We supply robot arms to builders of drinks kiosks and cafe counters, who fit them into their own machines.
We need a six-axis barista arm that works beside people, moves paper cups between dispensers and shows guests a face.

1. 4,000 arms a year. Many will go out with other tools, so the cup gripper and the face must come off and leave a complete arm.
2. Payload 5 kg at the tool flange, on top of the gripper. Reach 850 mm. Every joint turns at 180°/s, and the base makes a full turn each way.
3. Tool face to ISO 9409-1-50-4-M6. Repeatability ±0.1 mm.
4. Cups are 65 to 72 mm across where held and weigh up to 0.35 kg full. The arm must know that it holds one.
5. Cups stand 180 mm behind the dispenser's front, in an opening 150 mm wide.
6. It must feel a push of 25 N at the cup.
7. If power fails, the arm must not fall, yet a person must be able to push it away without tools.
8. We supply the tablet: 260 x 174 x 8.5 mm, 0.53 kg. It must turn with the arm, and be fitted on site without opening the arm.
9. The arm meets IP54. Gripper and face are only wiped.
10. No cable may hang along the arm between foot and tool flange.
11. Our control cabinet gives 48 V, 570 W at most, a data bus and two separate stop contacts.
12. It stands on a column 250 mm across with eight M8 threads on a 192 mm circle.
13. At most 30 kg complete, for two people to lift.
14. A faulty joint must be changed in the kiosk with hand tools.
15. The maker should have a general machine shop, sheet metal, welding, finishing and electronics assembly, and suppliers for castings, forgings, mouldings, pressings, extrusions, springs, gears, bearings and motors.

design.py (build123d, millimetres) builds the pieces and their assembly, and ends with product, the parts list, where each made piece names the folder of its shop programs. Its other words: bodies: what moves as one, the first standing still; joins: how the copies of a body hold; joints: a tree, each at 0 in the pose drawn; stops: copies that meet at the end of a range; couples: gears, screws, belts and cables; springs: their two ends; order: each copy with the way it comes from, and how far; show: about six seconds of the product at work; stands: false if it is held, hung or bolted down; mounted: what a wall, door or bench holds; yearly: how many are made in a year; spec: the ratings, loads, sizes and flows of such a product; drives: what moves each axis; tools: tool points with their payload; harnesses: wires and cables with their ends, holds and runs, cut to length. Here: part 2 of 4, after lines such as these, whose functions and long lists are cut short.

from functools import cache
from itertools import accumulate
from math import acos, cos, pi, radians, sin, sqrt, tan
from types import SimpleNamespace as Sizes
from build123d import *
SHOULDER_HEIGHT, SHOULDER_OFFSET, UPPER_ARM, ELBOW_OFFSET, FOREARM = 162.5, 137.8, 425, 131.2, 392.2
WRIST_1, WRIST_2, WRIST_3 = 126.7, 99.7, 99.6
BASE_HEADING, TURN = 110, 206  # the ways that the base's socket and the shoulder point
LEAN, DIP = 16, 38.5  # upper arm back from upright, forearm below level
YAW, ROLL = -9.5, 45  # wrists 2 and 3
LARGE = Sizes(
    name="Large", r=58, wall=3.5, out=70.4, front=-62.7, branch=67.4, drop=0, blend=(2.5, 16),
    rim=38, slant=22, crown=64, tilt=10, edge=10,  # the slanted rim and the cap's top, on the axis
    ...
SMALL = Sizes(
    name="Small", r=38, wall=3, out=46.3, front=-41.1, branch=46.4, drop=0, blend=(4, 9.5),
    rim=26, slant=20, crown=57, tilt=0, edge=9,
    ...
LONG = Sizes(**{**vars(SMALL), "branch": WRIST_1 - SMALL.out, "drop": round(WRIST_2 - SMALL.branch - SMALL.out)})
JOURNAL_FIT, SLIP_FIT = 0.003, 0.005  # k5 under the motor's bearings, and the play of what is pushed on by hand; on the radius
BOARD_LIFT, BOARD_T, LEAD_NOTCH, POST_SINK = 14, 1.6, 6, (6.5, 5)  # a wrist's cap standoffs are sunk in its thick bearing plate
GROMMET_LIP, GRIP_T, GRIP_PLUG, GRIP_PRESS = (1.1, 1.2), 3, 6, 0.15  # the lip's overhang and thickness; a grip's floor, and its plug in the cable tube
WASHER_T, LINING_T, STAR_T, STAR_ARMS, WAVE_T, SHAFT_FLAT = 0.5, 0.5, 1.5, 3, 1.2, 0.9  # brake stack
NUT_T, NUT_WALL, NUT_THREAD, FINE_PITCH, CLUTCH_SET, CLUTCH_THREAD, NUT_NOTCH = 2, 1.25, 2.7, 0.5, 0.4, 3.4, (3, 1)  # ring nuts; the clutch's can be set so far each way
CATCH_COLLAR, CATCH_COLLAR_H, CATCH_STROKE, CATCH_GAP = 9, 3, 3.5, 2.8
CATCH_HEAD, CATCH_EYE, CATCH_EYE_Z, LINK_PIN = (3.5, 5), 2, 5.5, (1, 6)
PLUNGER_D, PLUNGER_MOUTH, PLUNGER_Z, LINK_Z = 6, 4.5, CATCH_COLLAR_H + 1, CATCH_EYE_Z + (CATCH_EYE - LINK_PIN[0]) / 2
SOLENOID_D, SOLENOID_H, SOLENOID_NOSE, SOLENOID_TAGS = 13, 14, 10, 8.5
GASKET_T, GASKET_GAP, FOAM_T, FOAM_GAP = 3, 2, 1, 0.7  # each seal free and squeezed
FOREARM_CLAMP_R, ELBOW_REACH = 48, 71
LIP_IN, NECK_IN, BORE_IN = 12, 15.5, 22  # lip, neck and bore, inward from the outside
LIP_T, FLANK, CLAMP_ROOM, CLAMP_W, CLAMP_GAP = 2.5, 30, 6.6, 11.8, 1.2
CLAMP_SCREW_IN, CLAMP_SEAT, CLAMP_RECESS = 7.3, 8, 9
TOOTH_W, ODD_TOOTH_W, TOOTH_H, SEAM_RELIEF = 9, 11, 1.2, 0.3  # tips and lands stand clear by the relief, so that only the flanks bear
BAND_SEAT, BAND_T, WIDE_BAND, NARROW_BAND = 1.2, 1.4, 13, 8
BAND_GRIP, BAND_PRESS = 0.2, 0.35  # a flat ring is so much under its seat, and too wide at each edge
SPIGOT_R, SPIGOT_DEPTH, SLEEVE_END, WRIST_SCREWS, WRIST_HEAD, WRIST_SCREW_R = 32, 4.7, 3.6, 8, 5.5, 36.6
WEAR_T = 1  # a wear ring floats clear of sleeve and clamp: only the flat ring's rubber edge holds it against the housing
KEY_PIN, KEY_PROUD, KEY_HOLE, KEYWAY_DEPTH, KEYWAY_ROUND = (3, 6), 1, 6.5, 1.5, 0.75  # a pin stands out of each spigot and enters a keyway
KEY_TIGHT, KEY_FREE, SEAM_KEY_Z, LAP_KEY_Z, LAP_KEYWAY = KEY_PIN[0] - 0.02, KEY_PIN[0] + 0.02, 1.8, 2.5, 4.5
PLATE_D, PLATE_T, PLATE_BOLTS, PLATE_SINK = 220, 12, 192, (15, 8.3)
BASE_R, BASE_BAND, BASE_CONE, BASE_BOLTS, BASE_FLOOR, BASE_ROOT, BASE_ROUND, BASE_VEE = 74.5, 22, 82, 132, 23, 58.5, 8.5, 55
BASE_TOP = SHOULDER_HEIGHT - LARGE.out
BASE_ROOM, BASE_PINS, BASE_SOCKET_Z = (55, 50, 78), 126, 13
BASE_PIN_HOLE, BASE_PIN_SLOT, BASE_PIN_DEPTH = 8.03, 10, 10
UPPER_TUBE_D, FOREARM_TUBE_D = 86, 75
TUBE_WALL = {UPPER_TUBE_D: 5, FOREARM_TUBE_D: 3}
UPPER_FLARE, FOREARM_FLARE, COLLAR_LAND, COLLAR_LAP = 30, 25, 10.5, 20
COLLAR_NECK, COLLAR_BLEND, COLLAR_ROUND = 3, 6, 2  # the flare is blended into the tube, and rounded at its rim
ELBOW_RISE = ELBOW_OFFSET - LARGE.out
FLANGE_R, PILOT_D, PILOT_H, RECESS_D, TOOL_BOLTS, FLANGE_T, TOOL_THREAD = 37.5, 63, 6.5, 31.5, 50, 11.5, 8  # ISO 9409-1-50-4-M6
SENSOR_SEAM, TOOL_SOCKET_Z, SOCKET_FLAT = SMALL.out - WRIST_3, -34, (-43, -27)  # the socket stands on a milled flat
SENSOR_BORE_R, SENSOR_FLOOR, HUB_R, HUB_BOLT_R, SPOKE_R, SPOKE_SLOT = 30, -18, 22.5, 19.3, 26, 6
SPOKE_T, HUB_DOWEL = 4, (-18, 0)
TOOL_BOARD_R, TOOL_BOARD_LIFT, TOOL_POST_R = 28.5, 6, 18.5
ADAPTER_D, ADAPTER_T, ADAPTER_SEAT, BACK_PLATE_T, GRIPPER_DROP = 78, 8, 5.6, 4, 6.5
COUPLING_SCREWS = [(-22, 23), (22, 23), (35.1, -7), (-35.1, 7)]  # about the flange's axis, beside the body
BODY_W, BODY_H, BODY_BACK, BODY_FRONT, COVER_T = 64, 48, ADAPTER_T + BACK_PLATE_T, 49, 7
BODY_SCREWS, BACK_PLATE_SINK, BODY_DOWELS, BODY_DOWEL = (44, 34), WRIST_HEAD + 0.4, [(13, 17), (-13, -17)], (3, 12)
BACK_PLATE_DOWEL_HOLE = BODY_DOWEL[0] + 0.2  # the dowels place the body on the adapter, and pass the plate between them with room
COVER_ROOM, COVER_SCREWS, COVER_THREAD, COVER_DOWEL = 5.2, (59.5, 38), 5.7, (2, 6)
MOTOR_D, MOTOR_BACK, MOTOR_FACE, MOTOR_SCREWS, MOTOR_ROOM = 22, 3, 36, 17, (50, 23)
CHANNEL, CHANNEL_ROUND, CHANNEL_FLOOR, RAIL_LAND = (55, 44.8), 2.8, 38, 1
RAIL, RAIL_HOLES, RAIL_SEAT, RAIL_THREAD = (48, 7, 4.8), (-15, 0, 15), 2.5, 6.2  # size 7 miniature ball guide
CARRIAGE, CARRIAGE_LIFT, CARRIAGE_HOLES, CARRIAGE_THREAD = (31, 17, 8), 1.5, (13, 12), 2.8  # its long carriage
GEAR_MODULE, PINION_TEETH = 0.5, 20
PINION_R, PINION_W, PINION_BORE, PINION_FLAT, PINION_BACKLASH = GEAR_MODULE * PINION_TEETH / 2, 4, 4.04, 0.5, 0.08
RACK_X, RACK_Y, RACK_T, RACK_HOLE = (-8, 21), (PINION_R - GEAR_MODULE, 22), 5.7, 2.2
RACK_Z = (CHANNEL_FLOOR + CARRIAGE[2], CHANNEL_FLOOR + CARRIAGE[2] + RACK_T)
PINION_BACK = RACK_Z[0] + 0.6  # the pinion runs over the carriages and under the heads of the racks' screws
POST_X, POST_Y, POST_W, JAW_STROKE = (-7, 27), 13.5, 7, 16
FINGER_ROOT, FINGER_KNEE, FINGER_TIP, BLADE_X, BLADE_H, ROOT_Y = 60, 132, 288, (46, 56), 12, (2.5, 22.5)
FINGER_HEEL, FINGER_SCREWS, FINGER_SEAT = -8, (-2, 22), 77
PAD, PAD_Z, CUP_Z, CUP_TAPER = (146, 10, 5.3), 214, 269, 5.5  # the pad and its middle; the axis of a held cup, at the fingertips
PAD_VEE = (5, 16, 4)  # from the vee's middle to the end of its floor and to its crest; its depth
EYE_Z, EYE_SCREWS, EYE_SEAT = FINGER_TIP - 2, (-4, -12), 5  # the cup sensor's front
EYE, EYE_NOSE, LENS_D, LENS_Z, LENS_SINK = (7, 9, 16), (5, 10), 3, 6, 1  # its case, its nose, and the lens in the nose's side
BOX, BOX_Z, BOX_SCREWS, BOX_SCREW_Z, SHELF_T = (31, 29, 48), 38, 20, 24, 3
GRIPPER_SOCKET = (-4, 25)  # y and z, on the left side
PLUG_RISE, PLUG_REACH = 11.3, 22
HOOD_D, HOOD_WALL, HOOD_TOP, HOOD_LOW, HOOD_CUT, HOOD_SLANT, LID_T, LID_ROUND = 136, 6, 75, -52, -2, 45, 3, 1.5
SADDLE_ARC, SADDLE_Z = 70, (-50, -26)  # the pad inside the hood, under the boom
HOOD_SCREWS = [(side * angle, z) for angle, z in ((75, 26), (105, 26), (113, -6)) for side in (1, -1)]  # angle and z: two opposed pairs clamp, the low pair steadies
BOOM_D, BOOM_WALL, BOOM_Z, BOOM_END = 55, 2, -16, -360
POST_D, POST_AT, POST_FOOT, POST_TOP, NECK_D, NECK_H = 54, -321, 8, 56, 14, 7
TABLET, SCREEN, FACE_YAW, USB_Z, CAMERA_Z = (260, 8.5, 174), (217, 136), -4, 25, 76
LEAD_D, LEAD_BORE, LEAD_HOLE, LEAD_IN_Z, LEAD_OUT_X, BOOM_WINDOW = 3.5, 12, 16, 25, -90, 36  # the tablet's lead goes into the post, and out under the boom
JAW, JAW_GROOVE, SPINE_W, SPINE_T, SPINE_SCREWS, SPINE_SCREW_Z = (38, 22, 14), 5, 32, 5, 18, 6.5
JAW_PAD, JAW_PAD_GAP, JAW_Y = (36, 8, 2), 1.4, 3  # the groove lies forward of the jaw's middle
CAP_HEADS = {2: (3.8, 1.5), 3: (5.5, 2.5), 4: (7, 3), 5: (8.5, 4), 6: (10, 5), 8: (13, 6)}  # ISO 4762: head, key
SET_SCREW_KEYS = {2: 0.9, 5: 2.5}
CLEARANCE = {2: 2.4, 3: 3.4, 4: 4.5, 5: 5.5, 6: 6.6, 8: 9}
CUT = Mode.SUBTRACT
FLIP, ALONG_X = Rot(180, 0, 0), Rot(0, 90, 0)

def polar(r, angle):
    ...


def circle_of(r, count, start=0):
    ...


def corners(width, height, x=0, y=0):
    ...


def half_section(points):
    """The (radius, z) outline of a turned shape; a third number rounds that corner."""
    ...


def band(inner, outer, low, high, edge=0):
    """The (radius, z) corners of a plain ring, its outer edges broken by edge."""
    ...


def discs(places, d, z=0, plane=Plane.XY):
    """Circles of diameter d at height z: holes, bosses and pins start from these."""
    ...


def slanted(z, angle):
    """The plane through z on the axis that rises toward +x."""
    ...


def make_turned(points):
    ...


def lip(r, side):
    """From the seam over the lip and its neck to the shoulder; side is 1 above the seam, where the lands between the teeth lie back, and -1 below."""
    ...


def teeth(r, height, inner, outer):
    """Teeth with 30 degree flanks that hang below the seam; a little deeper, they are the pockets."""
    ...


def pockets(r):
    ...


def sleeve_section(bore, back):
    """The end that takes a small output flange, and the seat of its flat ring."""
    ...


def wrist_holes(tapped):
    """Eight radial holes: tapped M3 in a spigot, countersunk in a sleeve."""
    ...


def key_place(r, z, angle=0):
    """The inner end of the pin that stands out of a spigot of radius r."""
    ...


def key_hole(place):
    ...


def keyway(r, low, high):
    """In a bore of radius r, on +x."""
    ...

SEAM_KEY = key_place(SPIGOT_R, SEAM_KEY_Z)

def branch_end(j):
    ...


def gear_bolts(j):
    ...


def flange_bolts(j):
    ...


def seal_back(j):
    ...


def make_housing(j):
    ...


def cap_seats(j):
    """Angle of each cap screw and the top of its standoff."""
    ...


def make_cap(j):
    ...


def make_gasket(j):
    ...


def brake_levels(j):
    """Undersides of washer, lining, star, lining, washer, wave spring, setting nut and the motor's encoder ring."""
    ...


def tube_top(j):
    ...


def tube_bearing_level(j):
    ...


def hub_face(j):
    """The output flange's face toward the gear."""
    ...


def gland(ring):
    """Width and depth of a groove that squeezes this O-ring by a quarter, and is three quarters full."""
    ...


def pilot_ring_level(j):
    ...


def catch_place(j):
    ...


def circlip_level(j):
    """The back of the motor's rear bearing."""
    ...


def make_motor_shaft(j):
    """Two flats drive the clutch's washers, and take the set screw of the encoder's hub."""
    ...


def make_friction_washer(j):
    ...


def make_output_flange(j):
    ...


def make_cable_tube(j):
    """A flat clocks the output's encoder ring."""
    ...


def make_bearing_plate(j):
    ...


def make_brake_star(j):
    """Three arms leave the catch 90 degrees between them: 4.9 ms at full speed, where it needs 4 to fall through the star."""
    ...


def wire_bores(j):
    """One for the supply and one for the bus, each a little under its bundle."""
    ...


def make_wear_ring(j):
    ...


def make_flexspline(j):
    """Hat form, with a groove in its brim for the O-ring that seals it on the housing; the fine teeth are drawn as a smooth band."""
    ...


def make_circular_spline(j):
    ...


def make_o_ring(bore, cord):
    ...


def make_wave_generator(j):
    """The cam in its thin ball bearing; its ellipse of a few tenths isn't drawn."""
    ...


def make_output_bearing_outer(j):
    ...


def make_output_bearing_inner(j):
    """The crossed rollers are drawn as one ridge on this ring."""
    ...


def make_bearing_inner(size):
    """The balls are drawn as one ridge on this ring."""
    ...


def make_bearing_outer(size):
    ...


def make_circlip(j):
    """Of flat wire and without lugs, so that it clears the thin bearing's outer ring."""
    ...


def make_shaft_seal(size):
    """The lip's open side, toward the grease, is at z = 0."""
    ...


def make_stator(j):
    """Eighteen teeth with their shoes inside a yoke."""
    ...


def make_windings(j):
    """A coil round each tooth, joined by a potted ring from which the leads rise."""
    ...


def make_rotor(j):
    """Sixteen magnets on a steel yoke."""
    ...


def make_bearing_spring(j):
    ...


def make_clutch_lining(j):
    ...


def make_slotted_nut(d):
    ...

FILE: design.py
def make_brake_plunger():
    top, mouth, floor = BOARD_LIFT + BOARD_T - CATCH_STROKE + SOLENOID_H - 4, PLUNGER_MOUTH / 2, PLUNGER_Z + CATCH_HEAD[1] + 0.2
    with BuildPart() as plunger:
        revolve(half_section([(mouth, PLUNGER_Z), (PLUNGER_D / 2, PLUNGER_Z), (PLUNGER_D / 2, top - 0.5), (PLUNGER_D / 2 - 0.5, top), (0, top), (0, floor), (mouth, floor)]), Axis.Z)
        extrude(discs([(0, LINK_Z)], LINK_PIN[0] - 0.01, plane=Plane.YZ), amount=PLUNGER_D, both=True, mode=CUT)
    return plunger.part


def make_wire_grommet(j):
    """Split, so that it comes out and lets the plugs through the board's hole."""
    hole, (over, thick) = j.grommet[0], GROMMET_LIP
    with BuildPart() as grommet:
        revolve(half_section(band(0, hole / 2 + over, -thick, BOARD_T + thick, 0.4)), Axis.Z)
        extrude(wire_bores(j), amount=hole, both=True, mode=CUT)
        revolve(half_section(band(hole / 2, hole, 0, BOARD_T)), Axis.Z, mode=CUT)
    return grommet.part


# ---------------------------------------------------------------- Foot, links and connections
def make_pedestal_plate():
    """The heads of its eight M8 lie sunk, clear of the robot cable's plug."""
    with BuildPart() as plate:
        with BuildSketch():
            Circle(PLATE_D / 2)
            with PolarLocations(PLATE_BOLTS / 2, 8):
                Circle(CLEARANCE[8] / 2, mode=CUT)
            with PolarLocations(BASE_BOLTS / 2, 4, 45):  # M8
                Circle(4, mode=CUT)
            with PolarLocations(BASE_PINS / 2, 2, 90):  # the dowels are pressed in
                Circle(3.99, mode=CUT)
        extrude(amount=PLATE_T)
        extrude(discs(circle_of(PLATE_BOLTS / 2, 8), PLATE_SINK[0], PLATE_T), amount=-PLATE_SINK[1], mode=CUT)
    return plate.part


def base_section():
    mouth, roof, height = BASE_ROOM
    return [(mouth, 0), (BASE_R - 0.5, 0), (BASE_R, 0.5), (BASE_R, BASE_BAND), (LARGE.r, BASE_CONE), (LARGE.r, BASE_TOP - CLAMP_ROOM),
            *[(r, BASE_TOP + z) for r, z in lip(LARGE.r, -1)[::-1]], (LARGE.r - BORE_IN, BASE_TOP), (LARGE.r - BORE_IN, height), (roof - 3, height), (roof, height - 3)]


def bolt_recess():
    """The open vee round a foot bolt, on +x."""
    apex = BASE_ROOT + BASE_ROUND - BASE_ROUND / sin(radians(BASE_VEE))
    x, y = polar(40, BASE_VEE)
    with BuildSketch() as recess:
        Polygon((apex, 0), (apex + x, -y), (apex + x, y), align=None)
        fillet(recess.vertices().sort_by(Axis.X)[0], BASE_ROUND)
    return recess.sketch


def make_base():
    bolts, (hole, slot) = circle_of(BASE_BOLTS / 2, 4, 45), circle_of(BASE_PINS / 2, 2, 90)
    with BuildPart() as base:
        revolve(half_section(base_section()), Axis.Z)
        with BuildSketch(Plane.XY.offset(BASE_FLOOR)):
            with PolarLocations(0, 4, 45):
                add(bolt_recess())
        extrude(amount=BASE_CONE, mode=CUT)
        extrude(discs(bolts, 8.5), amount=BASE_FLOOR, mode=CUT)
        extrude(discs(bolts, 14, BASE_FLOOR), amount=-8, mode=CUT)
        with BuildSketch():  # the hole places the foot and the slot clocks it
            with Locations(hole):
                Circle(BASE_PIN_HOLE / 2)
            with Locations(slot):
                SlotOverall(BASE_PIN_SLOT, BASE_PIN_HOLE, rotation=90)
        extrude(amount=BASE_PIN_DEPTH, mode=CUT)
        extrude(discs([(0, BASE_SOCKET_Z)], 16, BASE_R, Plane.YZ), amount=-25, mode=CUT)  # M16 x 1.5 for the cable's socket
        extrude(discs([(0, BASE_SOCKET_Z)], 22, BASE_R - 1.5, Plane.YZ), amount=3, mode=CUT)
        add(Pos(0, 0, BASE_TOP) * pockets(LARGE.r), mode=CUT)
    return base.part


def clamp_section(r):
    bore, floor, half = r - NECK_IN + 0.7, r - LIP_IN + 0.4, CLAMP_W / 2
    mouth, root = (LIP_T + (r - LIP_IN - x) * tan(radians(FLANK)) for x in (bore, floor))
    return [*band(bore, r - BAND_SEAT, -half, half, 0.3), (bore, mouth), (floor, root), (floor, -root), (bore, -mouth)]


def clamp_screw_places(r):
    return [(side * (r - CLAMP_SCREW_IN), 0) for side in (1, -1)]


def make_clamp_half(r, tapped):
    with BuildPart() as half:
        revolve(half_section(clamp_section(r)), Axis.Z)
        split(bisect_by=Plane.YZ.offset(CLAMP_GAP / 2), keep=Keep.TOP)
        extrude(discs(clamp_screw_places(r), 5 if tapped else 5.3, plane=Plane.YZ), amount=11 if tapped else CLAMP_SEAT, mode=CUT)
        if not tapped:
            with BuildSketch(Plane.YZ.offset(CLAMP_SEAT)):  # open recesses for the heads
                with PolarLocations(r, 2):
                    SlotCenterToCenter(2 * CLAMP_SCREW_IN, CLAMP_RECESS)
            extrude(amount=r, mode=CUT)
    return half.part


def make_clamp_foam(r):
    with BuildPart() as foam:
        with BuildSketch():
            Circle(r - BAND_SEAT - 0.5)
            Circle(r - BAND_SEAT - 6.5, mode=CUT)
            split(bisect_by=Plane.YZ.offset(CLAMP_GAP / 2), keep=Keep.TOP)
        extrude(amount=FOAM_T)
    return foam.part


def make_flat_ring(r, width):
    return make_turned(band(r - BAND_SEAT - BAND_GRIP, r - BAND_SEAT + BAND_T, -width / 2 - BAND_PRESS, width / 2 + BAND_PRESS, 0.3))


def lap_r(tube):
    """The bore in each end of a tube."""
    return tube / 2 - TUBE_WALL[tube] + 0.5


def lap_key(tube, shoulder, angle=0):
    return key_place(lap_r(tube), shoulder + LAP_KEY_Z, angle)


def collar_section(r, tube, flare):
    """The flared end of a tube, from its bore at the seam; its spigot is keyed and bonded in the tube."""
    spigot, end = lap_r(tube) - 0.05, flare + COLLAR_LAP
    bore = min(r - BORE_IN + 1.5, spigot - 2)
    return [(bore, SEAM_RELIEF), *lip(r, 1), (r - 0.4, CLAMP_ROOM), (r, CLAMP_ROOM + 0.4), (r, COLLAR_LAND, COLLAR_ROUND), (tube / 2, flare - COLLAR_NECK, COLLAR_BLEND), (tube / 2, flare),
            (spigot, flare), (spigot, end - 1), (spigot - 0.5, end), (spigot - 2, end), (bore, COLLAR_LAND)]


def make_collar(r, tube, flare):
    section = collar_section(r, tube, flare)
    with BuildPart() as collar:
        revolve(half_section(section), Axis.Z)
        add(teeth(r, TOOTH_H, section[0][0], r - LIP_IN))
        add(key_hole(lap_key(tube, flare)), mode=CUT)
    return collar.part


def tube_section(d, length):
    bore, seat, lap = d / 2 - TUBE_WALL[d], lap_r(d), COLLAR_LAP + 1
    return [*band(seat, d / 2, 0, length), (seat, length - lap), (bore, length - lap - 1), (bore, lap + 1), (seat, lap)]


UPPER_TUBE_L = UPPER_ARM - 2 * (LARGE.branch + UPPER_FLARE)
PLUG_LAND = SLEEVE_END + 2.5
FOREARM_TUBE_L = FOREARM - SMALL.branch - PLUG_LAND - ELBOW_REACH - FOREARM_FLARE
PLUG_KEY = lap_key(FOREARM_TUBE_D, PLUG_LAND, 180)


def make_arm_tube(d, length):
    """Two keyways in line keep the joints at its ends parallel"""
    with BuildPart() as tube:
        revolve(half_section(tube_section(d, length)), Axis.Z)
        for low in (0, length - LAP_KEYWAY):
            add(keyway(lap_r(d), low, low + LAP_KEYWAY), mode=CUT)
    return tube.part


def forearm_plug_section():
    spigot, lap, outer, end = SPIGOT_R - 0.02, lap_r(FOREARM_TUBE_D) - 0.05, FOREARM_TUBE_D / 2, PLUG_LAND + COLLAR_LAP
    return [(26, -SPIGOT_DEPTH), (spigot - 0.5, -SPIGOT_DEPTH), (spigot, 0.5 - SPIGOT_DEPTH), (spigot, NARROW_BAND / 2), (outer, NARROW_BAND / 2), (outer, PLUG_LAND),
            (lap, PLUG_LAND), (lap, end - 1), (lap - 0.5, end), (lap - 2.5, end), (lap - 2.5, PLUG_LAND + 4), (26, SLEEVE_END)]


def make_forearm_plug():
    with BuildPart() as plug:
        revolve(half_section(forearm_plug_section()), Axis.Z)
        add([wrist_holes(True), key_hole(SEAM_KEY), key_hole(PLUG_KEY)], mode=CUT)
    return plug.part


ELBOW_ENDS = [(LARGE.r, Pos(0, 0, ELBOW_RISE)), (FOREARM_CLAMP_R, Pos(ELBOW_REACH, 0, 0) * ALONG_X)]


def elbow_bend(inset):
    """A quarter turn that narrows from the elbow joint to the forearm's collar."""
    reach, rise = ELBOW_REACH - CLAMP_ROOM, ELBOW_RISE - CLAMP_ROOM
    with BuildPart() as bend:
        for angle, r in zip(range(0, 91, 15), (LARGE.r, 57, 54.7, 52.3, 50, 48.5, FOREARM_CLAMP_R)):
            c, s = polar(1, angle)
            x, z = reach - (reach - LARGE.r + r) * c, rise - (rise - FOREARM_CLAMP_R + r) * s
            with BuildSketch(Plane((x, 0, z), x_dir=(c, 0, s), z_dir=(s, 0, -c))):
                Circle(r - inset)
        loft()
    return bend.part


def elbow_room():
    with BuildPart() as room:
        add(elbow_bend(LARGE.wall + 0.5))
        for _, end in ELBOW_ENDS:
            split(bisect_by=Plane(end).offset(-CLAMP_ROOM - 5), keep=Keep.BOTTOM)
        for r, end in ELBOW_ENDS:
            extrude(discs([(0, 0)], 2 * (r - BORE_IN), -CLAMP_ROOM - 10, Plane(end)), amount=r)
    return room.part


def make_elbow_piece():
    with BuildPart() as elbow:
        add(elbow_bend(0))
        add(elbow_room(), mode=CUT)
        for r, end in ELBOW_ENDS:
            add(end * make_turned([(r - BORE_IN, 0), *lip(r, -1), (r - BORE_IN, -CLAMP_ROOM)]))
            add(end * pockets(r), mode=CUT)
    return elbow.part


# ---------------------------------------------------------------- Sensing flange
SENSOR_END = Pos(0, 0, SENSOR_SEAM) * FLIP
HUB_BOLTS, TOOL_POSTS = circle_of(HUB_BOLT_R, 4, 22.5), circle_of(TOOL_POST_R, 4, 157.5)
SPOKE_SLOTS = [(90 * k + 11, 68) for k in range(4)]  # start and sweep of the slots between the four spokes


def sensor_housing_section():
    sleeve = [(r, SENSOR_SEAM - z) for r, z in sleeve_section(SENSOR_BORE_R, -NARROW_BAND / 2)[1:]]
    rim = -FLANGE_T - FOAM_GAP
    return [*sleeve, (SENSOR_BORE_R, SENSOR_FLOOR), (10, SENSOR_FLOOR), (10, -FLANGE_T), (HUB_R, -FLANGE_T), (HUB_R, rim), (FLANGE_R, rim), (FLANGE_R, sleeve[0][1])]


def make_sensor_housing():
    """A cup whose floor is the flexure: the hub that carries the tool flange hangs on four spokes."""
    with BuildPart() as cup:
        revolve(half_section(sensor_housing_section()), Axis.Z)
        with BuildSketch(Plane.XY.offset(SENSOR_FLOOR)):
            for start, sweep in SPOKE_SLOTS:
                SlotArc(Edge.make_circle(SPOKE_R, start_angle=start, end_angle=start + sweep), SPOKE_SLOT)
            with Locations(*HUB_BOLTS):
                Circle(CLEARANCE[4] / 2)
            with Locations(*TOOL_POSTS):
                Circle(1.5)
        extrude(amount=-FLANGE_T - SENSOR_FLOOR, dir=(0, 0, 1), mode=CUT)
        revolve(half_section(band(SPOKE_R - SPOKE_SLOT / 2 - 0.2, SPOKE_R + SPOKE_SLOT / 2 + 0.2, SENSOR_FLOOR + SPOKE_T, -FLANGE_T)), Axis.Z, mode=CUT)
        extrude(discs([HUB_DOWEL], KEY_FREE, -FLANGE_T), amount=-KEY_PIN[1] / 2 - 0.3, mode=CUT)
        extrude(discs([(0, TOOL_SOCKET_Z)], 8, FLANGE_R, Plane.YZ), amount=-10, mode=CUT)
        with Locations((FLANGE_R, 0, sum(SOCKET_FLAT) / 2)):
            Box(2, FLANGE_R, SOCKET_FLAT[1] - SOCKET_FLAT[0], mode=CUT)
        add(SENSOR_END * wrist_holes(False), mode=CUT)
        add(SENSOR_END * keyway(SPIGOT_R, 0, SLEEVE_END), mode=CUT)
    return cup.part


def tool_flange_section():
    pilot, recess = PILOT_D / 2 - 0.01, RECESS_D / 2
    return [(0, -FLANGE_T - 2), (9.6, -FLANGE_T - 2), (9.98, -FLANGE_T - 1.6), (9.98, -FLANGE_T), (FLANGE_R, -FLANGE_T), (FLANGE_R, -PILOT_H - 1), (FLANGE_R - 1, -PILOT_H), (pilot, -PILOT_H),
            (pilot, -0.5), (pilot - 0.5, 0), (recess + 0.5, 0), (recess, -0.5), (recess, -6), (0, -6)]


def make_tool_flange():
    """ISO 9409-1-50-4-M6"""
    with BuildPart() as flange:
        revolve(half_section(tool_flange_section()), Axis.Z)
        extrude(discs(circle_of(TOOL_BOLTS / 2, 4, 45), 6), amount=-TOOL_THREAD, mode=CUT)  # blind, so that they don't pass the seal by
        extrude(discs([(TOOL_BOLTS / 2, 0)], 6 + 2 * SLIP_FIT), amount=-6, mode=CUT)  # reamed to H7
        extrude(discs(HUB_BOLTS, 4, -FLANGE_T), amount=6.7, mode=CUT)
        extrude(discs([HUB_DOWEL], KEY_TIGHT, -FLANGE_T), amount=KEY_PIN[1] / 2, mode=CUT)
    return flange.part


def make_flange_seal():
    return make_turned(band(FLANGE_R - 4.3, FLANGE_R - 0.3, 0, FOAM_T))


def make_gauge_foil():
    """Two full bridges on each spoke: one along its middle reads bending along the tool, one along its edges bending across. The eight give all six loads"""
    with BuildPart() as foil:
        with BuildSketch():
            Circle(14.5)
            with PolarLocations(SPOKE_R / 2 + 1, 4):
                Rectangle(SPOKE_R + 2, 3.4)
            Circle(11, mode=CUT)
        extrude(amount=0.3)
    return foil.part


def make_tool_board():
    with BuildPart() as board:
        with BuildSketch():
            Circle(TOOL_BOARD_R)
            with Locations((0, -SPOKE_R - 4), (0, SPOKE_R + 4)):
                SlotCenterToCenter(10, 8, rotation=90, mode=CUT)
            with Locations(*[(x, -y) for x, y in TOOL_POSTS]):  # the board lies face down
                Circle(1.6, mode=CUT)
        extrude(amount=BOARD_T)
    return board.part


# ---------------------------------------------------------------- Gripper
ADAPTER_BOLTS, BODY_SCREW_PLACES, COVER_SCREW_PLACES = circle_of(TOOL_BOLTS / 2, 4), corners(*BODY_SCREWS), corners(*COVER_SCREWS)
COVER_DOWELS, RAIL_SCREWS = circle_of(COVER_SCREWS[0] / 2, 2), [(x, side * POST_Y) for side in (1, -1) for x in RAIL_HOLES[::2]]  # a carriage always covers its rail's middle hole
RACK_SCREWS = corners(*CARRIAGE_HOLES, JAW_STROKE / 2, POST_Y)
BOX_SCREW_PLACES = [(x * BOX_SCREWS / 2, BOX_SCREW_Z) for x in (-1, 1)]


def dropped(places):
    """Places on the gripper's body, about the flange's axis."""
    return [(x, y - GRIPPER_DROP) for x, y in places]

def adapter_section():
    """Its spigot, dowel and four screws suit ISO 9409-1-50-4-M6."""
    spigot = RECESS_D / 2 - 0.02
    return [(0, -4), (spigot - 0.5, -4), (spigot, -3.5), *band(spigot, ADAPTER_D / 2, 0, ADAPTER_T, 0.5)[:-1], (0, ADAPTER_T)]


def make_adapter():
    with BuildPart() as adapter:
        revolve(half_section(adapter_section()), Axis.Z)
        extrude(discs(ADAPTER_BOLTS, CLEARANCE[6]), amount=ADAPTER_T, mode=CUT)
        extrude(discs(ADAPTER_BOLTS, 11, ADAPTER_SEAT), amount=ADAPTER_T, mode=CUT)
        extrude(discs([polar(TOOL_BOLTS / 2, ROLL)], 5.98), amount=5, mode=CUT)
        extrude(discs([(0, -GRIPPER_DROP)], MOTOR_D + 1, MOTOR_BACK - 1), amount=ADAPTER_T, mode=CUT)
        extrude(discs(dropped(BODY_DOWELS), KEY_FREE, ADAPTER_T), amount=-BACK_PLATE_T - 0.3, mode=CUT)
        extrude(discs(COUPLING_SCREWS, 3), amount=ADAPTER_T, mode=CUT)
    return adapter.part


def make_back_plate():
    """The closed gripper stands on it, and comes off the adapter as a unit by four screws."""
    with BuildPart() as plate:
        with BuildSketch():
            Circle(ADAPTER_D / 2)
            for places, d in ((ADAPTER_BOLTS, 11), ([(0, -GRIPPER_DROP)], MOTOR_D + 1), (COUPLING_SCREWS, CLEARANCE[3]), (dropped(BODY_DOWELS), BACK_PLATE_DOWEL_HOLE)):
                with Locations(*places):
                    Circle(d / 2, mode=CUT)
            Rectangle(9, TOOL_BOLTS / 2, align=(Align.CENTER, Align.MAX), mode=CUT)  # no thin web is left between the motor's hole and the nearest screw's
        extrude(amount=BACK_PLATE_T)
        with Locations(*[Pos(x, y) * FLIP for x, y in dropped(BODY_SCREW_PLACES)]):
            CounterSinkHole(CLEARANCE[3] / 2, BACK_PLATE_SINK / 2, counter_sink_angle=90)
    return plate.part


def make_gripper_body():
    with BuildPart() as body:
        with BuildSketch(Plane.XY.offset(BODY_BACK)):
            RectangleRounded(BODY_W, BODY_H, 2)
            Circle(5, mode=CUT)
            with PolarLocations(MOTOR_SCREWS / 2, 2):
                Circle(CLEARANCE[2] / 2, mode=CUT)
        extrude(amount=BODY_FRONT - BODY_BACK)
        with BuildSketch(Plane.XY.offset(MOTOR_FACE)):  # motor room
            RectangleRounded(*MOTOR_ROOM, 5.5)
        extrude(amount=-MOTOR_FACE, mode=CUT)
        with BuildSketch(Plane.XY.offset(CHANNEL_FLOOR + RAIL_LAND)):  # the guides' channel
            RectangleRounded(*CHANNEL, CHANNEL_ROUND)
        extrude(amount=BODY_FRONT, mode=CUT)
        extrude(Pos(0, 0, CHANNEL_FLOOR) * rail_seats(), amount=RAIL_LAND, mode=CUT)
        extrude(discs(RAIL_SCREWS, 2, CHANNEL_FLOOR), amount=-RAIL_THREAD, mode=CUT)
        extrude(discs(COVER_SCREW_PLACES, 2, BODY_FRONT), amount=-COVER_THREAD, mode=CUT)
        extrude(discs(COVER_DOWELS, COVER_DOWEL[0], BODY_FRONT), amount=-COVER_DOWEL[1] / 2, mode=CUT)
        extrude(discs(BODY_SCREW_PLACES, 3, BODY_BACK), amount=7, mode=CUT)
        extrude(discs(BODY_DOWELS, KEY_TIGHT, BODY_BACK), amount=BACK_PLATE_T, mode=CUT)
        extrude(discs([GRIPPER_SOCKET], 8, -BODY_W / 2, Plane.YZ), amount=10, mode=CUT)
        extrude(discs(BOX_SCREW_PLACES, 3, BODY_H / 2, Plane.XZ), amount=-7.5, mode=CUT)
    return body.part


def rail_seats():
    """The land between them is the shoulder of both rails"""
    inner, outer = POST_Y - RAIL[1] / 2, CHANNEL[1] / 2
    with BuildSketch() as seats:
        with GridLocations(0, inner + outer, 1, 2):
            RectangleRounded(CHANNEL[0], outer - inner, CHANNEL_ROUND)
    return seats.sketch


def cover_slots():
    with BuildSketch() as slots:
        with Locations(*[Rot(0, 0, angle) * Pos((sum(POST_X) - JAW_STROKE) / 2, POST_Y) for angle in (0, 180)]):
            SlotOverall(POST_X[1] - POST_X[0] + JAW_STROKE + 0.1, POST_W + 0.8)
    return slots.sketch


def make_gripper_cover():
    """The ends of its two slots stop the jaws."""
    with BuildPart() as cover:
        with BuildSketch():
            RectangleRounded(BODY_W, BODY_H, 2)
            with Locations(*COVER_SCREW_PLACES):
                Circle(CLEARANCE[2] / 2, mode=CUT)
            add(cover_slots(), mode=CUT)
        extrude(amount=COVER_T)
        with BuildSketch():  # room for racks and pinion
            RectangleRounded(*CHANNEL, CHANNEL_ROUND)
        extrude(amount=COVER_ROOM, mode=CUT)
        extrude(discs(COVER_DOWELS, COVER_DOWEL[0] + 0.03), amount=COVER_DOWEL[1] / 2 + 0.3, mode=CUT)
    return cover.part


def make_jaw_rail():
    length, width, height = RAIL
    with BuildPart() as rail:
        Box(*RAIL, align=(Align.CENTER, Align.CENTER, Align.MIN))
        extrude(discs([(side * width / 2, height - 1.5) for side in (1, -1)], 1.6, plane=Plane.YZ), amount=length, both=True, mode=CUT)
        for d, z in ((CLEARANCE[2], 0), (4.2, RAIL_SEAT)):
            extrude(discs([(x, 0) for x in RAIL_HOLES], d, z), amount=height, mode=CUT)
    return rail.part


def make_jaw_carriage():
    """Each row of balls is drawn as one ridge"""
    length, width, height = CARRIAGE
    with BuildPart() as carriage:
        with BuildSketch(Plane.YZ):
            with Locations((0, (height + CARRIAGE_LIFT) / 2)):
                Rectangle(width, height - CARRIAGE_LIFT)
            Rectangle(RAIL[1] + 0.6, 2 * RAIL[2] + 0.6, mode=CUT)
            with Locations(*[(side * RAIL[1] / 2, RAIL[2] - 1.5) for side in (1, -1)]):
                Circle(0.78)
        extrude(amount=length / 2, both=True)
        extrude(discs(corners(*CARRIAGE_HOLES), 2, height), amount=-CARRIAGE_THREAD, mode=CUT)
    return carriage.part


def d_section(d):
    """The gear motor's shaft with its flat"""
    with BuildSketch() as section:
        Circle(d / 2)
        split(bisect_by=Plane.YZ.offset(d / 2 - PINION_FLAT), keep=Keep.BOTTOM)
    return section.sketch


def make_pinion():
    base, root, tip, pressure = PINION_R * cos(radians(20)), PINION_R - 1.25 * GEAR_MODULE, PINION_R + GEAR_MODULE, radians(20)
    flank = []
    for r in (base, (base + PINION_R) / 2, PINION_R, (PINION_R + tip) / 2, tip):
        roll = acos(base / r)
        half = (pi * GEAR_MODULE / 2 - PINION_BACKLASH) / (2 * PINION_R) + tan(pressure) - pressure - tan(roll) + roll
        flank.append((r * cos(half), r * sin(half)))
    other = [(x, -y) for x, y in flank]
    x, y = (v * (root - 0.2) / base for v in flank[0])
    with BuildSketch() as tooth:
        with BuildLine():
            Spline(*other)
            ThreePointArc(other[-1], (tip, 0), flank[-1])
            Spline(*flank[::-1])
            Polyline(flank[0], (x, y), (x, -y), other[0])
        make_face()
    with BuildPart() as pinion:
        with BuildSketch():
            Circle(root)
            with PolarLocations(0, PINION_TEETH):
                add(tooth.sketch)
        extrude(amount=PINION_W)
        extrude(d_section(PINION_BORE), amount=PINION_W, mode=CUT)
    return pinion.part


def rack_gaps():
    pitch = pi * GEAR_MODULE
    return [k * pitch for k in range(-3, 13)]


def rack_foot():
    """What lies on the carriage, before the teeth are cut"""
    with BuildSketch() as foot:
        with Locations((RACK_X[0], RACK_Y[0])):
            Rectangle(RACK_X[1] - RACK_X[0], RACK_Y[1] - RACK_Y[0], align=Align.MIN)
        with Locations((sum(POST_X) / 2, POST_Y)):
            SlotOverall(POST_X[1] - POST_X[0], POST_W)
        fillet([v for v in foot.vertices() if round(v.X, 3) == RACK_X[1] and abs(v.Y - POST_Y) < POST_W], 1.6)
    return foot.sketch


def make_jaw_rack():
    pitch, slope, (low, high) = pi * GEAR_MODULE, tan(radians(20)), RACK_Z
    with BuildPart() as rack:
        with BuildSketch(Plane.XY.offset(low)):
            add(rack_foot())
            with Locations(*[(x, PINION_R) for x in rack_gaps()]):  # teeth
                wide, narrow = pitch / 4 + GEAR_MODULE * slope, pitch / 4 - 1.25 * GEAR_MODULE * slope
                Polygon((-wide, -GEAR_MODULE), (wide, -GEAR_MODULE), (narrow, 1.25 * GEAR_MODULE), (-narrow, 1.25 * GEAR_MODULE), align=None, mode=CUT)
            with Locations(*RACK_SCREWS):
                Circle(RACK_HOLE / 2, mode=CUT)
        extrude(amount=high - low)
        with BuildSketch(Plane.XY.offset(low)):  # the post that carries the finger
            with Locations((sum(POST_X) / 2, POST_Y)):
                SlotOverall(POST_X[1] - POST_X[0], POST_W)
        extrude(amount=FINGER_ROOT - low)
        extrude(discs([(x, POST_Y) for x in FINGER_SCREWS], 4, FINGER_ROOT), amount=-9.5, mode=CUT)
    return rack.part


def finger_plan():
    """Seen from above: x across, and z along the tool."""
    inner, outer = BLADE_X
    with BuildSketch() as plan:
        Polygon((FINGER_HEEL, FINGER_ROOT), (38, FINGER_ROOT), (outer, 78), (outer, FINGER_TIP), (inner, FINGER_TIP), (inner, 105), (FINGER_HEEL, 82), align=None)
        fillet(plan.vertices().sort_by_distance((inner, 105))[0], 38)
        fillet(plan.vertices().sort_by_distance((outer, 78))[0], 20)
    return plan.sketch


def finger_side():
    """Seen from the side: y up, and z along the tool. The blade steps down to the gripper's middle."""
    (low, high), half = ROOT_Y, BLADE_H / 2
    with BuildSketch() as side:
        Polygon((low, FINGER_ROOT), (high, FINGER_ROOT), (high, 97), (half, FINGER_KNEE), (half, FINGER_TIP), (-half, FINGER_TIP), (-half, 122), (low, 100), align=None)
        fillet([v for v in side.vertices() if FINGER_ROOT < v.Y < FINGER_TIP], 30)
    return side.sketch


def make_finger():
    screws = [(x, POST_Y) for x in FINGER_SCREWS]
    with BuildPart() as finger:
        extrude(Plane.XZ * finger_plan(), amount=BODY_H, both=True)
        extrude(Plane.YZ * finger_side(), amount=2 * BODY_W, both=True, mode=Mode.INTERSECT)
        extrude(discs(screws, CLEARANCE[4], FINGER_ROOT), amount=FINGER_SEAT - FINGER_ROOT, mode=CUT)
        extrude(discs(screws, 8, FINGER_SEAT), amount=30, mode=CUT)
        extrude(discs([(0, EYE_Z + z) for z in EYE_SCREWS], 2, BLADE_X[1], Plane.YZ), amount=-4, mode=CUT)
    return finger.part


def make_pad(length, width, thickness):
    with BuildPart() as pad:
        with BuildSketch():
            RectangleRounded(length, width, 1)
        extrude(amount=thickness)
    return pad.part


def make_finger_pad():
    """The vee at the fingertip takes the cup on two lines 24 mm apart, in view of the sensor; both ends are alike, so that one pad fits either finger.
    The face leans with the cup's wall, thin edge up (+y)."""
    (length, height, thickness), (floor, crest, depth), vee = PAD, PAD_VEE, CUP_Z - PAD_Z
    with BuildPart() as pad:
        for side in (1, -1):
            face = thickness + side * height / 2 * tan(radians(CUP_TAPER))
            half = [(vee - crest, face), (vee - floor, face - depth), (vee + floor, face - depth), (vee + crest, face), (length / 2, face), (length / 2, 0)]
            with BuildSketch(Plane.XZ.offset(side * height / 2)):
                Polygon(*half[::-1], *[(-x, z) for x, z in half], align=None)
        loft(ruled=True)
        with BuildSketch():
            RectangleRounded(length - 0.2, height - 0.2, 1)
        extrude(amount=2 * depth, taper=2, mode=Mode.INTERSECT)
    return pad.part


def make_controller_shelf():
    with BuildPart() as shelf:
        with BuildSketch():
            with Locations((0, BOX_Z)):
                RectangleRounded(BOX[0], BOX[2], 1.5)
            with Locations(*BOX_SCREW_PLACES):
                Circle(CLEARANCE[3] / 2, mode=CUT)
        extrude(amount=SHELF_T)
    return shelf.part


def make_gripper_controller():
    """A potted box with four low round bosses on its +z end and two screw holes right through it; it hangs below y = 0."""
    width, height, length = BOX
    with BuildPart() as box:
        with Locations((0, -height / 2, BOX_Z)):
            Box(width, height, length)
        fillet(box.edges().filter_by(Axis.Z), 2)
        extrude(discs([(x, 7 - height) for x in (-12.5, -7, 7, 12.5)], 3, BOX_Z + length / 2), amount=0.8)
        extrude(discs(BOX_SCREW_PLACES, CLEARANCE[3], 0, Plane.XZ), amount=height, mode=CUT)
        extrude(discs(BOX_SCREW_PLACES, 6, height, Plane.XZ), amount=-8, mode=CUT)
    return box.part


def make_gripper_motor():
    with BuildPart() as motor:
        revolve(half_section([*band(0, MOTOR_D / 2, MOTOR_BACK, MOTOR_FACE, 0.5)[:-1], (4.93, MOTOR_FACE), (4.93, MOTOR_FACE + 2), (2.04, MOTOR_FACE + 2), (2.04, MOTOR_FACE - 6), (0, MOTOR_FACE - 6)]), Axis.Z)
        extrude(discs(circle_of(MOTOR_SCREWS / 2, 2), 2, MOTOR_FACE), amount=-4.5, mode=CUT)
    return motor.part


def make_gripper_motor_shaft():
    with BuildPart() as shaft:
        revolve(half_section(band(0, 2, MOTOR_FACE - 5.95, PINION_BACK)), Axis.Z)
        extrude(Pos(0, 0, PINION_BACK) * Rot(0, 0, 90) * d_section(4), amount=PINION_W - 0.5)
    return shaft.part


def make_cup_sensor():
    """Lies on x = 0. Its nose stands past the fingertip, and the lens looks across the grip (-x) at the wall of the held cup."""
    width, (nose_d, nose_length) = EYE[0], EYE_NOSE
    with BuildPart() as sensor:
        Box(*EYE, align=(Align.MIN, Align.CENTER, Align.MAX))
        extrude(discs([(width / 2, 0)], nose_d), amount=nose_length)
        extrude(discs([(0, LENS_Z)], LENS_D, 0, Plane.YZ), amount=(width - nose_d) / 2 + LENS_SINK, mode=CUT)
        for d, start in ((CLEARANCE[2], 0), (4.2, EYE_SEAT)):
            extrude(discs([(0, z) for z in EYE_SCREWS], d, start, Plane.YZ), amount=width, mode=CUT)
    return sensor.part


def make_panel_socket(thread, inside, collar, mouth):
    """A round socket screwed into a wall, whose face is z = 0."""
    with BuildPart() as socket:
        revolve(half_section(band(0, thread / 2, -inside, mouth, 0.4)), Axis.Z)
        with BuildSketch():
            RegularPolygon(collar / 2, 6, major_radius=False)
        extrude(amount=thread / 4)
        extrude(discs(circle_of(thread / 4, 8), thread / 8, mouth), amount=-3, mode=CUT)
    return socket.part


def make_angled_plug():
    """M8, IEC 61076-2-104; the cable leaves along +x."""
    with BuildPart() as plug:
        revolve(half_section([(4, 2.5), (5, 2.5), (5, 14.5), (4, 15.5), (0, 15.5), (0, 7), (4, 7)]), Axis.Z)
        revolve(Pos(0, 0, PLUG_RISE) * ALONG_X * half_section([(0, 0), (3.9, 0), (3.9, 13), (2.8, PLUG_REACH), (0, PLUG_REACH)]), Axis((0, 0, PLUG_RISE), (1, 0, 0)))
    return plug.part


# ---------------------------------------------------------------- Face display
def hood_screw_places():
    return [Rot(0, 0, angle) * Pos(LARGE.r + 10, 0, z) * ALONG_X for angle, z in HOOD_SCREWS]


def make_hood():
    """Slips over the base joint until its slanted edge, lined with the trim, sits astride the branch: that sets its height and heading."""
    with BuildPart() as hood:
        revolve(half_section(band(HOOD_D / 2 - HOOD_WALL, HOOD_D / 2, HOOD_LOW, HOOD_TOP)), Axis.Z)
        split(bisect_by=slanted(HOOD_CUT, HOOD_SLANT), keep=Keep.TOP)
        with Locations(*hood_screw_places()):
            Cylinder(2.5, 14, mode=CUT)
    return hood.part


def make_hood_pad():
    """A saddle on which the boom's weight leans. The four clamping screws face each other in one plane, so that their preload doesn't tilt the hood"""
    with BuildPart() as pad:
        revolve(Rot(0, 0, 180 - SADDLE_ARC / 2) * half_section(band(LARGE.r, HOOD_D / 2 - HOOD_WALL, *SADDLE_Z)), Axis.Z, SADDLE_ARC)
    return pad.part


def make_hood_lid():
    return make_turned([(0, 0), (HOOD_D / 2, 0), (HOOD_D / 2, LID_T, LID_ROUND), (0, LID_T)])


def make_hood_trim():
    stretch = 1 / cos(radians(HOOD_SLANT))
    with BuildPart() as trim:
        with BuildSketch():
            for r, mode in ((HOOD_D / 2 + 1, Mode.ADD), (HOOD_D / 2 - HOOD_WALL - 1, CUT)):
                Ellipse(r * stretch, r, mode=mode)
            split(bisect_by=Plane.YZ.offset((HOOD_LOW - HOOD_CUT) / sin(radians(HOOD_SLANT))), keep=Keep.TOP)
        extrude(amount=2)
    return trim.part


def make_boom():
    with BuildPart() as boom:
        with BuildSketch(Plane.YZ):
            Circle(BOOM_D / 2)
            Circle(BOOM_D / 2 - BOOM_WALL, mode=CUT)
        extrude(amount=BOOM_END)
        Cylinder(HOOD_D / 2, 2 * BOOM_D, mode=CUT)
        extrude(discs([(POST_AT, 0)], BOOM_WINDOW), amount=BOOM_D, mode=CUT)  # under the post
        extrude(discs([(LEAD_OUT_X, 0)], LEAD_HOLE), amount=-BOOM_D, mode=CUT)
    return boom.part


def make_boom_end():
    return make_turned(band(0, BOOM_D / 2, 0, LID_T))


def make_post():
    with BuildPart() as post:
        revolve(half_section(band(POST_D / 2 - BOOM_WALL, POST_D / 2, POST_FOOT, POST_TOP - BOOM_Z)), Axis.Z)
        Cylinder(BOOM_D / 2, 2 * POST_D, rotation=(0, 90, 0), mode=CUT)
        extrude(discs([(0, LEAD_IN_Z - BOOM_Z)], LEAD_HOLE, plane=Plane.YZ), amount=POST_D, mode=CUT)
    return post.part


def make_lead_grommet(bore):
    """Drawn as it sits, bent to a tube that lies along X with its top at z = 0."""
    r = (BOOM_D + POST_D) / 4
    tube, axis = Pos(0, 0, -r) * ALONG_X, Axis((0, 0, -r), (1, 0, 0))
    with BuildPart() as wall:
        revolve(tube * half_section(band(r - BOOM_WALL, r, -r, r)), axis)
        Cylinder(LEAD_HOLE / 2, r, mode=CUT)
    with BuildPart() as grommet:
        revolve(tube * half_section(band(r - BOOM_WALL - 2, r + 2, -r, r)), axis)
        Cylinder(LEAD_HOLE / 2 + 2.5, r, mode=Mode.INTERSECT)
        Cylinder(bore / 2, r, mode=CUT)
        add(wall.part, mode=CUT)
    return grommet.part


def post_plug_section():
    spigot = POST_D / 2 - BOOM_WALL - 0.15
    return [(0, -2), (spigot - 0.5, -2), (spigot, -1.5), (spigot, 0), (POST_D / 2, 0), (POST_D / 2, LID_T, LID_ROUND), (NECK_D / 2, LID_T), (NECK_D / 2, LID_T + NECK_H), (0, LID_T + NECK_H)]


def make_post_plug():
    with BuildPart() as plug:
        revolve(half_section(post_plug_section()), Axis.Z)
        Hole(2.5)
    return plug.part


def jaw_section():
    _, depth, height = JAW
    with BuildSketch() as section:
        with Locations((JAW_Y, height / 2)):
            RectangleRounded(depth, height, 2)
        with Locations((0, height)):
            Rectangle(TABLET[1] + 0.6, 2 * JAW_GROOVE, mode=CUT)
    return section.sketch


def make_tablet_jaw():
    length, depth, height = JAW
    with BuildPart() as jaw:
        extrude(Plane.YZ * jaw_section(), amount=length / 2, both=True)
        with Locations((0, 0, height - JAW_GROOVE)):
            CounterBoreHole(CLEARANCE[5] / 2, 4.5, 5.5)
        extrude(discs([(x * SPINE_SCREWS / 2, SPINE_SCREW_Z) for x in (-1, 1)], 4, -JAW_Y - depth / 2, Plane.XZ), amount=8.5, mode=CUT)
    return jaw.part


JAW_SPAN = TABLET[2] + 2 * (JAW[2] - JAW_GROOVE + JAW_PAD_GAP)  # over both jaws, with their pads squeezed


def make_holder_spine():
    with BuildPart() as spine:
        with BuildSketch():
            RectangleRounded(SPINE_W, JAW_SPAN, 3, align=(Align.CENTER, Align.MIN))
            with Locations((0, JAW_SPAN / 2)):
                with GridLocations(SPINE_SCREWS, JAW_SPAN - 2 * SPINE_SCREW_Z - 3, 2, 2):
                    SlotCenterToCenter(3, CLEARANCE[4], rotation=90, mode=CUT)
        extrude(amount=SPINE_T)
    return spine.part


def make_tablet():
    width, thickness, height = TABLET
    with BuildPart() as tablet:
        with BuildSketch(Plane.XZ):
            RectangleRounded(width, height, 11)
        extrude(amount=thickness / 2, both=True)
        chamfer(tablet.faces().filter_by(Axis.Y).edges(), 1)
        with Locations((0, -thickness / 2, 0)):
            Box(SCREEN[0] + 2, 1, SCREEN[1] + 2, mode=CUT)
        extrude(discs([(0, CAMERA_Z)], 4, thickness / 2, Plane.XZ), amount=-0.5, mode=CUT)
        with Locations((-width / 2, 0, USB_Z)):  # USB socket
            Box(12, 2.6, 7, mode=CUT)
    return tablet.part


def make_tablet_screen():
    with BuildPart() as screen:
        with Locations((0, 0.25 - TABLET[1] / 2, 0)):
            Box(SCREEN[0], 0.5, SCREEN[1])
    return screen.part


def make_tablet_plug():
    with BuildPart() as plug:
        Box(6, 2.63, 7.03, align=(Align.MIN, Align.CENTER, Align.CENTER))
        with Locations((-3.5, 4, 0)):
            Box(7, 15, 10)
    return plug.part


# ---------------------------------------------------------------- Fasteners
def key_socket(key, z):
    with BuildSketch(Plane.XY.offset(z)) as socket:
        RegularPolygon(key / 2, 6, major_radius=False)
    return socket.sketch


@cache
def make_cap_screw(d, length):
    head, key = CAP_HEADS[d]
    with BuildPart() as screw:
        revolve(half_section([(0, -length), (0.38 * d, -length), (d / 2, 0.12 * d - length), (d / 2, 0), (head / 2, 0), (head / 2, 0.9 * d), (head / 2 - 0.1 * d, d), (0, d)]), Axis.Z)
        extrude(key_socket(key, d), amount=-0.55 * d, mode=CUT)
    return screw.part


def make_wrist_screw():
    """All eight of a wrist seam are countersunk"""
    with BuildPart() as screw:
        revolve(half_section([(0, -10), (1.2, -10), (1.5, -9.7), (1.5, 1.5 - WRIST_HEAD / 2), (WRIST_HEAD / 2, 0), (0, 0)]), Axis.Z)
        extrude(key_socket(2.2, 0), amount=-1.1, mode=CUT)
    return screw.part


def make_button_screw(length):
    """ISO 7380, M3"""
    with BuildPart() as screw:
        with BuildSketch(Plane.XZ):
            with BuildLine():
                Polyline((1.15, 1.65), (0, 1.65), (0, -length), (1.15, -length), (1.5, 0.35 - length), (1.5, 0), (2.85, 0), (2.85, 0.25))
                RadiusArc((2.85, 0.25), (1.15, 1.65), -3.5)
            make_face()
        revolve(axis=Axis.Z)
        extrude(key_socket(2, 1.65), amount=-1.1, mode=CUT)
    return screw.part


def make_set_screw(d, length, cup=0):
    """cup is the depth of a hollow point."""
    with BuildPart() as screw:
        revolve(half_section([(0, cup - length), *band(0, d / 2, -length, 0, 0.12 * d)[1:]]), Axis.Z)
        extrude(key_socket(SET_SCREW_KEYS[d], 0), amount=-0.6 * d, mode=CUT)
    return screw.part


def standoff_thread(length):
    return min(7.5, length - 2)


@cache
def make_standoff(length, stud=6):
    """M3, with the stud below z = 0."""
    with BuildPart() as standoff:
        extrude(key_socket(5, 0), amount=length)
        extrude(discs([(0, 0)], 3), amount=-stud)
        extrude(discs([(0, 0)], 3, length), amount=-standoff_thread(length), mode=CUT)
    return standoff.part


def make_sealing_washer():
    return make_turned(band(1.6, 3.5, 0, WASHER_T))


def make_dowel(d, length):
    return make_turned(band(0, d / 2, 0, length, d / 10))


# ---------------------------------------------------------------- Where everything stands
FOOT = Pos(0, 0, PLATE_T) * Rot(0, 0, BASE_HEADING)
J1 = Pos(0, 0, PLATE_T + SHOULDER_HEIGHT) * Rot(0, 0, TURN)
J2 = J1 * Pos(SHOULDER_OFFSET, 0, 0) * ALONG_X * Rot(0, 0, 180 + LEAN)
J3 = J2 * Pos(UPPER_ARM, 0, 0) * Rot(0, 0, 180)
ELBOW = J3 * Rot(0, 0, 90 - LEAN - DIP) * Pos(0, 0, -ELBOW_OFFSET)
J4 = ELBOW * Pos(FOREARM, 0, 0) * Rot(0, 180, 0)
J5 = J4 * Rot(0, 0, -90 - DIP) * Pos(0, 0, -WRIST_1) * Rot(0, -90, 0)
J6 = J5 * Rot(0, 0, YAW - 90) * Pos(0, 0, -WRIST_2) * Rot(0, -90, 0)
FLANGE = J6 * Rot(0, 0, ROLL) * Pos(0, 0, -WRIST_3) * FLIP
ADAPTER = FLANGE * Rot(0, 0, -ROLL)
GRIPPER = ADAPTER * Pos(0, -GRIPPER_DROP, 0)
JAWS = [GRIPPER, GRIPPER * Rot(0, 0, 180)]
CONTROLLER = GRIPPER * Pos(0, -BODY_H / 2 - SHELF_T, 0)
CUP_SENSOR = GRIPPER * Pos(BLADE_X[1], 0, EYE_Z)
M8_SOCKETS = [FLANGE * Pos(FLANGE_R - 1, 0, TOOL_SOCKET_Z) * ALONG_X * Rot(0, 0, -90), GRIPPER * Pos(-BODY_W / 2, *GRIPPER_SOCKET) * Rot(0, -90, 0) * Rot(0, 0, 180)]
BASE_SOCKET = FOOT * Pos(BASE_R - 1.5, 0, BASE_SOCKET_Z) * ALONG_X
HOLDER = J1 * Pos(POST_AT, 0, POST_TOP + LID_T + NECK_H) * Rot(0, 0, FACE_YAW - TURN)
TABLET_JAWS = [HOLDER, HOLDER * Pos(0, 0, JAW_SPAN) * Rot(0, 180, 0)]
FACE = HOLDER * Pos(0, 0, JAW_SPAN / 2)
LEAD_HOLES = [J1 * Pos(POST_AT + POST_D / 2, 0, LEAD_IN_Z) * ALONG_X, J1 * Pos(LEAD_OUT_X, 0, BOOM_Z - BOOM_D / 2) * FLIP]

MODULES = [LARGE, LARGE, LARGE, SMALL, LONG, SMALL]
JOINTS = [J1, J2, J3, J4, J5, J6]
OUTPUT_ANGLES = [BASE_HEADING - TURN, -180 - LEAN, 90 - LEAN - DIP, -90 - DIP, YAW - 90, ROLL]
INSIDES = [frame * Pos(0, 0, -j.drop) for frame, j in zip(JOINTS, MODULES)]
OUTPUTS = [frame * Rot(0, 0, angle) for frame, angle in zip(INSIDES, OUTPUT_ANGLES)]
ROTORS = [frame * Rot(0, 0, j.catch_angle - 180) for frame, j in zip(INSIDES, MODULES)]
BOARDS = [frame * Pos(0, 0, j.plate + BOARD_LIFT) for frame, j in zip(INSIDES, MODULES)]
CATCHES = [frame * Pos(*catch_place(j), j.plate + CATCH_STROKE) for frame, j in zip(INSIDES, MODULES)]
LARGE_SEAMS = [FOOT * Pos(0, 0, BASE_TOP), *[frame * branch_end(LARGE) for frame in JOINTS[:3]], ELBOW * ELBOW_ENDS[0][1]]
FOREARM_SEAM = ELBOW * ELBOW_ENDS[1][1]
WRIST_SEAMS = [*[frame * branch_end(j) for frame, j in zip(JOINTS[3:], MODULES[3:])], FLANGE * SENSOR_END]
KEY_PINS = [*[seam * SEAM_KEY for seam in WRIST_SEAMS], *[seam * lap_key(UPPER_TUBE_D, UPPER_FLARE) for seam in LARGE_SEAMS[2:4]],
            FOREARM_SEAM * lap_key(FOREARM_TUBE_D, FOREARM_FLARE), WRIST_SEAMS[0] * PLUG_KEY, FLANGE * Pos(*HUB_DOWEL, KEY_PIN[1] / 2 - FLANGE_T) * FLIP]
PADS = [GRIPPER * Pos(side * BLADE_X[0], 0, PAD_Z) * Rot(0, -90 * side, 0) for side in (1, -1)]
HIGH_POST, LOW_POST, WRIST_POST = LARGE.posts[45], LARGE.posts[135], SMALL.posts[45] + POST_SINK[1]
BORED, TAPPED = Rot(0, 0, 90), Rot(0, 0, -90)  # the clamp halves come from the sides, clear of the crotch


def copies(piece, frames, places=(Location(),)):
    return [frame * place * piece for frame in frames for place in places]


def in_joints(frames, places):
    """places gives them for one module."""
    return [frame * place for frame, j in zip(frames, MODULES) for place in places(j)]


def level(*heights):
    return [Pos(0, 0, z) for z in heights]


def clutch_layers(j, *layers):
    return level(*[brake_levels(j)[layer] for layer in layers])


def pattern(places, z, turn=Location()):
    return [Pos(x, y, z) * turn for x, y in places]


def clamp_screws(r):
    return [BORED * Pos(CLAMP_SEAT, y, 0) * ALONG_X for y, _ in clamp_screw_places(r)]


def cap_notches(j, lift=0):
    return [Pos(*polar(j.post_r, angle), top + j.cap_grip + lift) for angle, top in cap_seats(j)]


def large_posts(length):
    return pattern([polar(LARGE.post_r, angle) for angle, its in LARGE.posts.items() if its == length], LARGE.plate)


def reader_places(j):
    """Of the chips that read the output and the motor."""
    return [(0, side * r) for side, r in zip((1, -1), j.tracks)]


if __name__ == "__main__":
    foams = [turn * Pos(0, 0, -CLAMP_W / 2 - FOAM_T) for turn in (BORED, TAPPED)]
    assembly = Compound(children=[
        FOOT * Pos(0, 0, -PLATE_T) * make_pedestal_plate(),  # Pedestal plate-1

        FOOT * make_base(),  # Base-1
        *copies(make_cap_screw(8, 25), [FOOT], pattern(circle_of(BASE_BOLTS / 2, 4, 45), BASE_FLOOR - 8)),  # Base bolt
        *copies(make_dowel(8, 16), [FOOT], pattern(circle_of(BASE_PINS / 2, 2, 90), -9)),  # Base dowel
        BASE_SOCKET * make_panel_socket(16, 20, 19, 16),  # Base socket-1
        *copies(make_housing(LARGE), JOINTS[:3]),  # Large housing
        *copies(make_housing(SMALL), [J4, J6]),  # Small housing
        J5 * make_housing(LONG),  # Long housing-1
        *copies(make_cap(LARGE), JOINTS[:3]),  # Large cap
        *copies(make_gasket(LARGE), JOINTS[:3], [slanted(LARGE.rim, LARGE.slant).location * Pos(0, 0, (GASKET_GAP - GASKET_T) / 2)]),  # Large gasket
        *copies(make_button_screw(LARGE.cap_screw), JOINTS[:3], cap_notches(LARGE, WASHER_T)),  # Large cap screw
        *copies(make_shaft_seal((LARGE.bearing[0], *LARGE.seal)), INSIDES[:3], level(seal_back(LARGE) - LARGE.seal[1])),  # Large shaft seal
        *copies(make_bearing_spring(LARGE), INSIDES[:3], level(LARGE.front_bearing - WAVE_T)),  # Large bearing spring
        *copies(make_bearing_outer(LARGE.bearing), INSIDES[:3], level(LARGE.front_bearing, LARGE.stack[1] + 2)),  # Large bearing outer ring
        *copies(make_bearing_inner(LARGE.bearing), INSIDES[:3], level(LARGE.front_bearing, LARGE.stack[1] + 2)),  # Large bearing inner ring
        *copies(make_stator(LARGE), INSIDES[:3], level(LARGE.stack[0])),  # Large stator
        *copies(make_windings(LARGE), INSIDES[:3], level(LARGE.stack[0])),  # Large windings
        *copies(make_rotor(LARGE), INSIDES[:3], level(LARGE.stack[0])),  # Large rotor
        *copies(make_motor_shaft(LARGE), ROTORS[:3]),  # Large motor shaft
        *copies(make_circlip(LARGE), ROTORS[:3], level(circlip_level(LARGE))),  # Large circlip
        *copies(make_bearing_plate(LARGE), INSIDES[:3]),  # Large bearing plate
        *copies(make_flexspline(LARGE), INSIDES[:3]),  # Large flexspline
        *copies(make_o_ring(*LARGE.seat_ring), INSIDES[:3], level(LARGE.seat - gland(LARGE.seat_ring)[1] / 2)),  # Large seat O-ring
        *copies(make_wave_generator(LARGE), INSIDES[:3]),  # Large wave generator
        *copies(make_circular_spline(LARGE), OUTPUTS[:3]),  # Large circular spline
        *copies(make_output_bearing_outer(LARGE), INSIDES[:3]),  # Large output bearing outer ring
        *copies(make_output_bearing_inner(LARGE), OUTPUTS[:3]),  # Large output bearing inner ring
        *copies(make_cap_screw(LARGE.screw, LARGE.gear_screw), INSIDES[:3], pattern(gear_bolts(LARGE), LARGE.race_front, FLIP)),  # Large gear screw
        *copies(make_wear_ring(LARGE), OUTPUTS[:3], level(LARGE.front - WEAR_T - 0.05)),  # Large wear ring
        *copies(make_output_flange(LARGE), OUTPUTS[:3]),  # Large output flange
        *copies(make_o_ring(*LARGE.pilot_ring), OUTPUTS[:3], level(pilot_ring_level(LARGE))),  # Large pilot O-ring
        *copies(make_cap_screw(LARGE.screw, LARGE.flange_screw), OUTPUTS[:3], pattern(flange_bolts(LARGE), LARGE.flange_floor, FLIP)),  # Large flange screw
        *copies(make_cable_tube(LARGE), OUTPUTS[:3]),  # Large cable tube
        *copies(make_shaft_seal(LARGE.nose_seal), OUTPUTS[:3], [Pos(0, 0, hub_face(LARGE)) * FLIP]),  # Large nose seal
        *copies(make_bearing_outer(LARGE.tube_bearing), INSIDES[:3], level(tube_bearing_level(LARGE))),  # Large tube bearing outer ring
        *copies(make_bearing_inner(LARGE.tube_bearing), OUTPUTS[:3], level(tube_bearing_level(LARGE))),  # Large tube bearing inner ring
        *copies(make_slotted_nut(LARGE.tube_bearing[0]), OUTPUTS[:3], level(tube_top(LARGE) - NUT_T)),  # Large tube nut
        *copies(make_friction_washer(LARGE), ROTORS[:3], clutch_layers(LARGE, 0, 4)),  # Large friction washer
        *copies(make_clutch_lining(LARGE), INSIDES[:3], clutch_layers(LARGE, 1, 3)),  # Large clutch lining
        *copies(make_brake_star(LARGE), ROTORS[:3], clutch_layers(LARGE, 2)),  # Large brake star
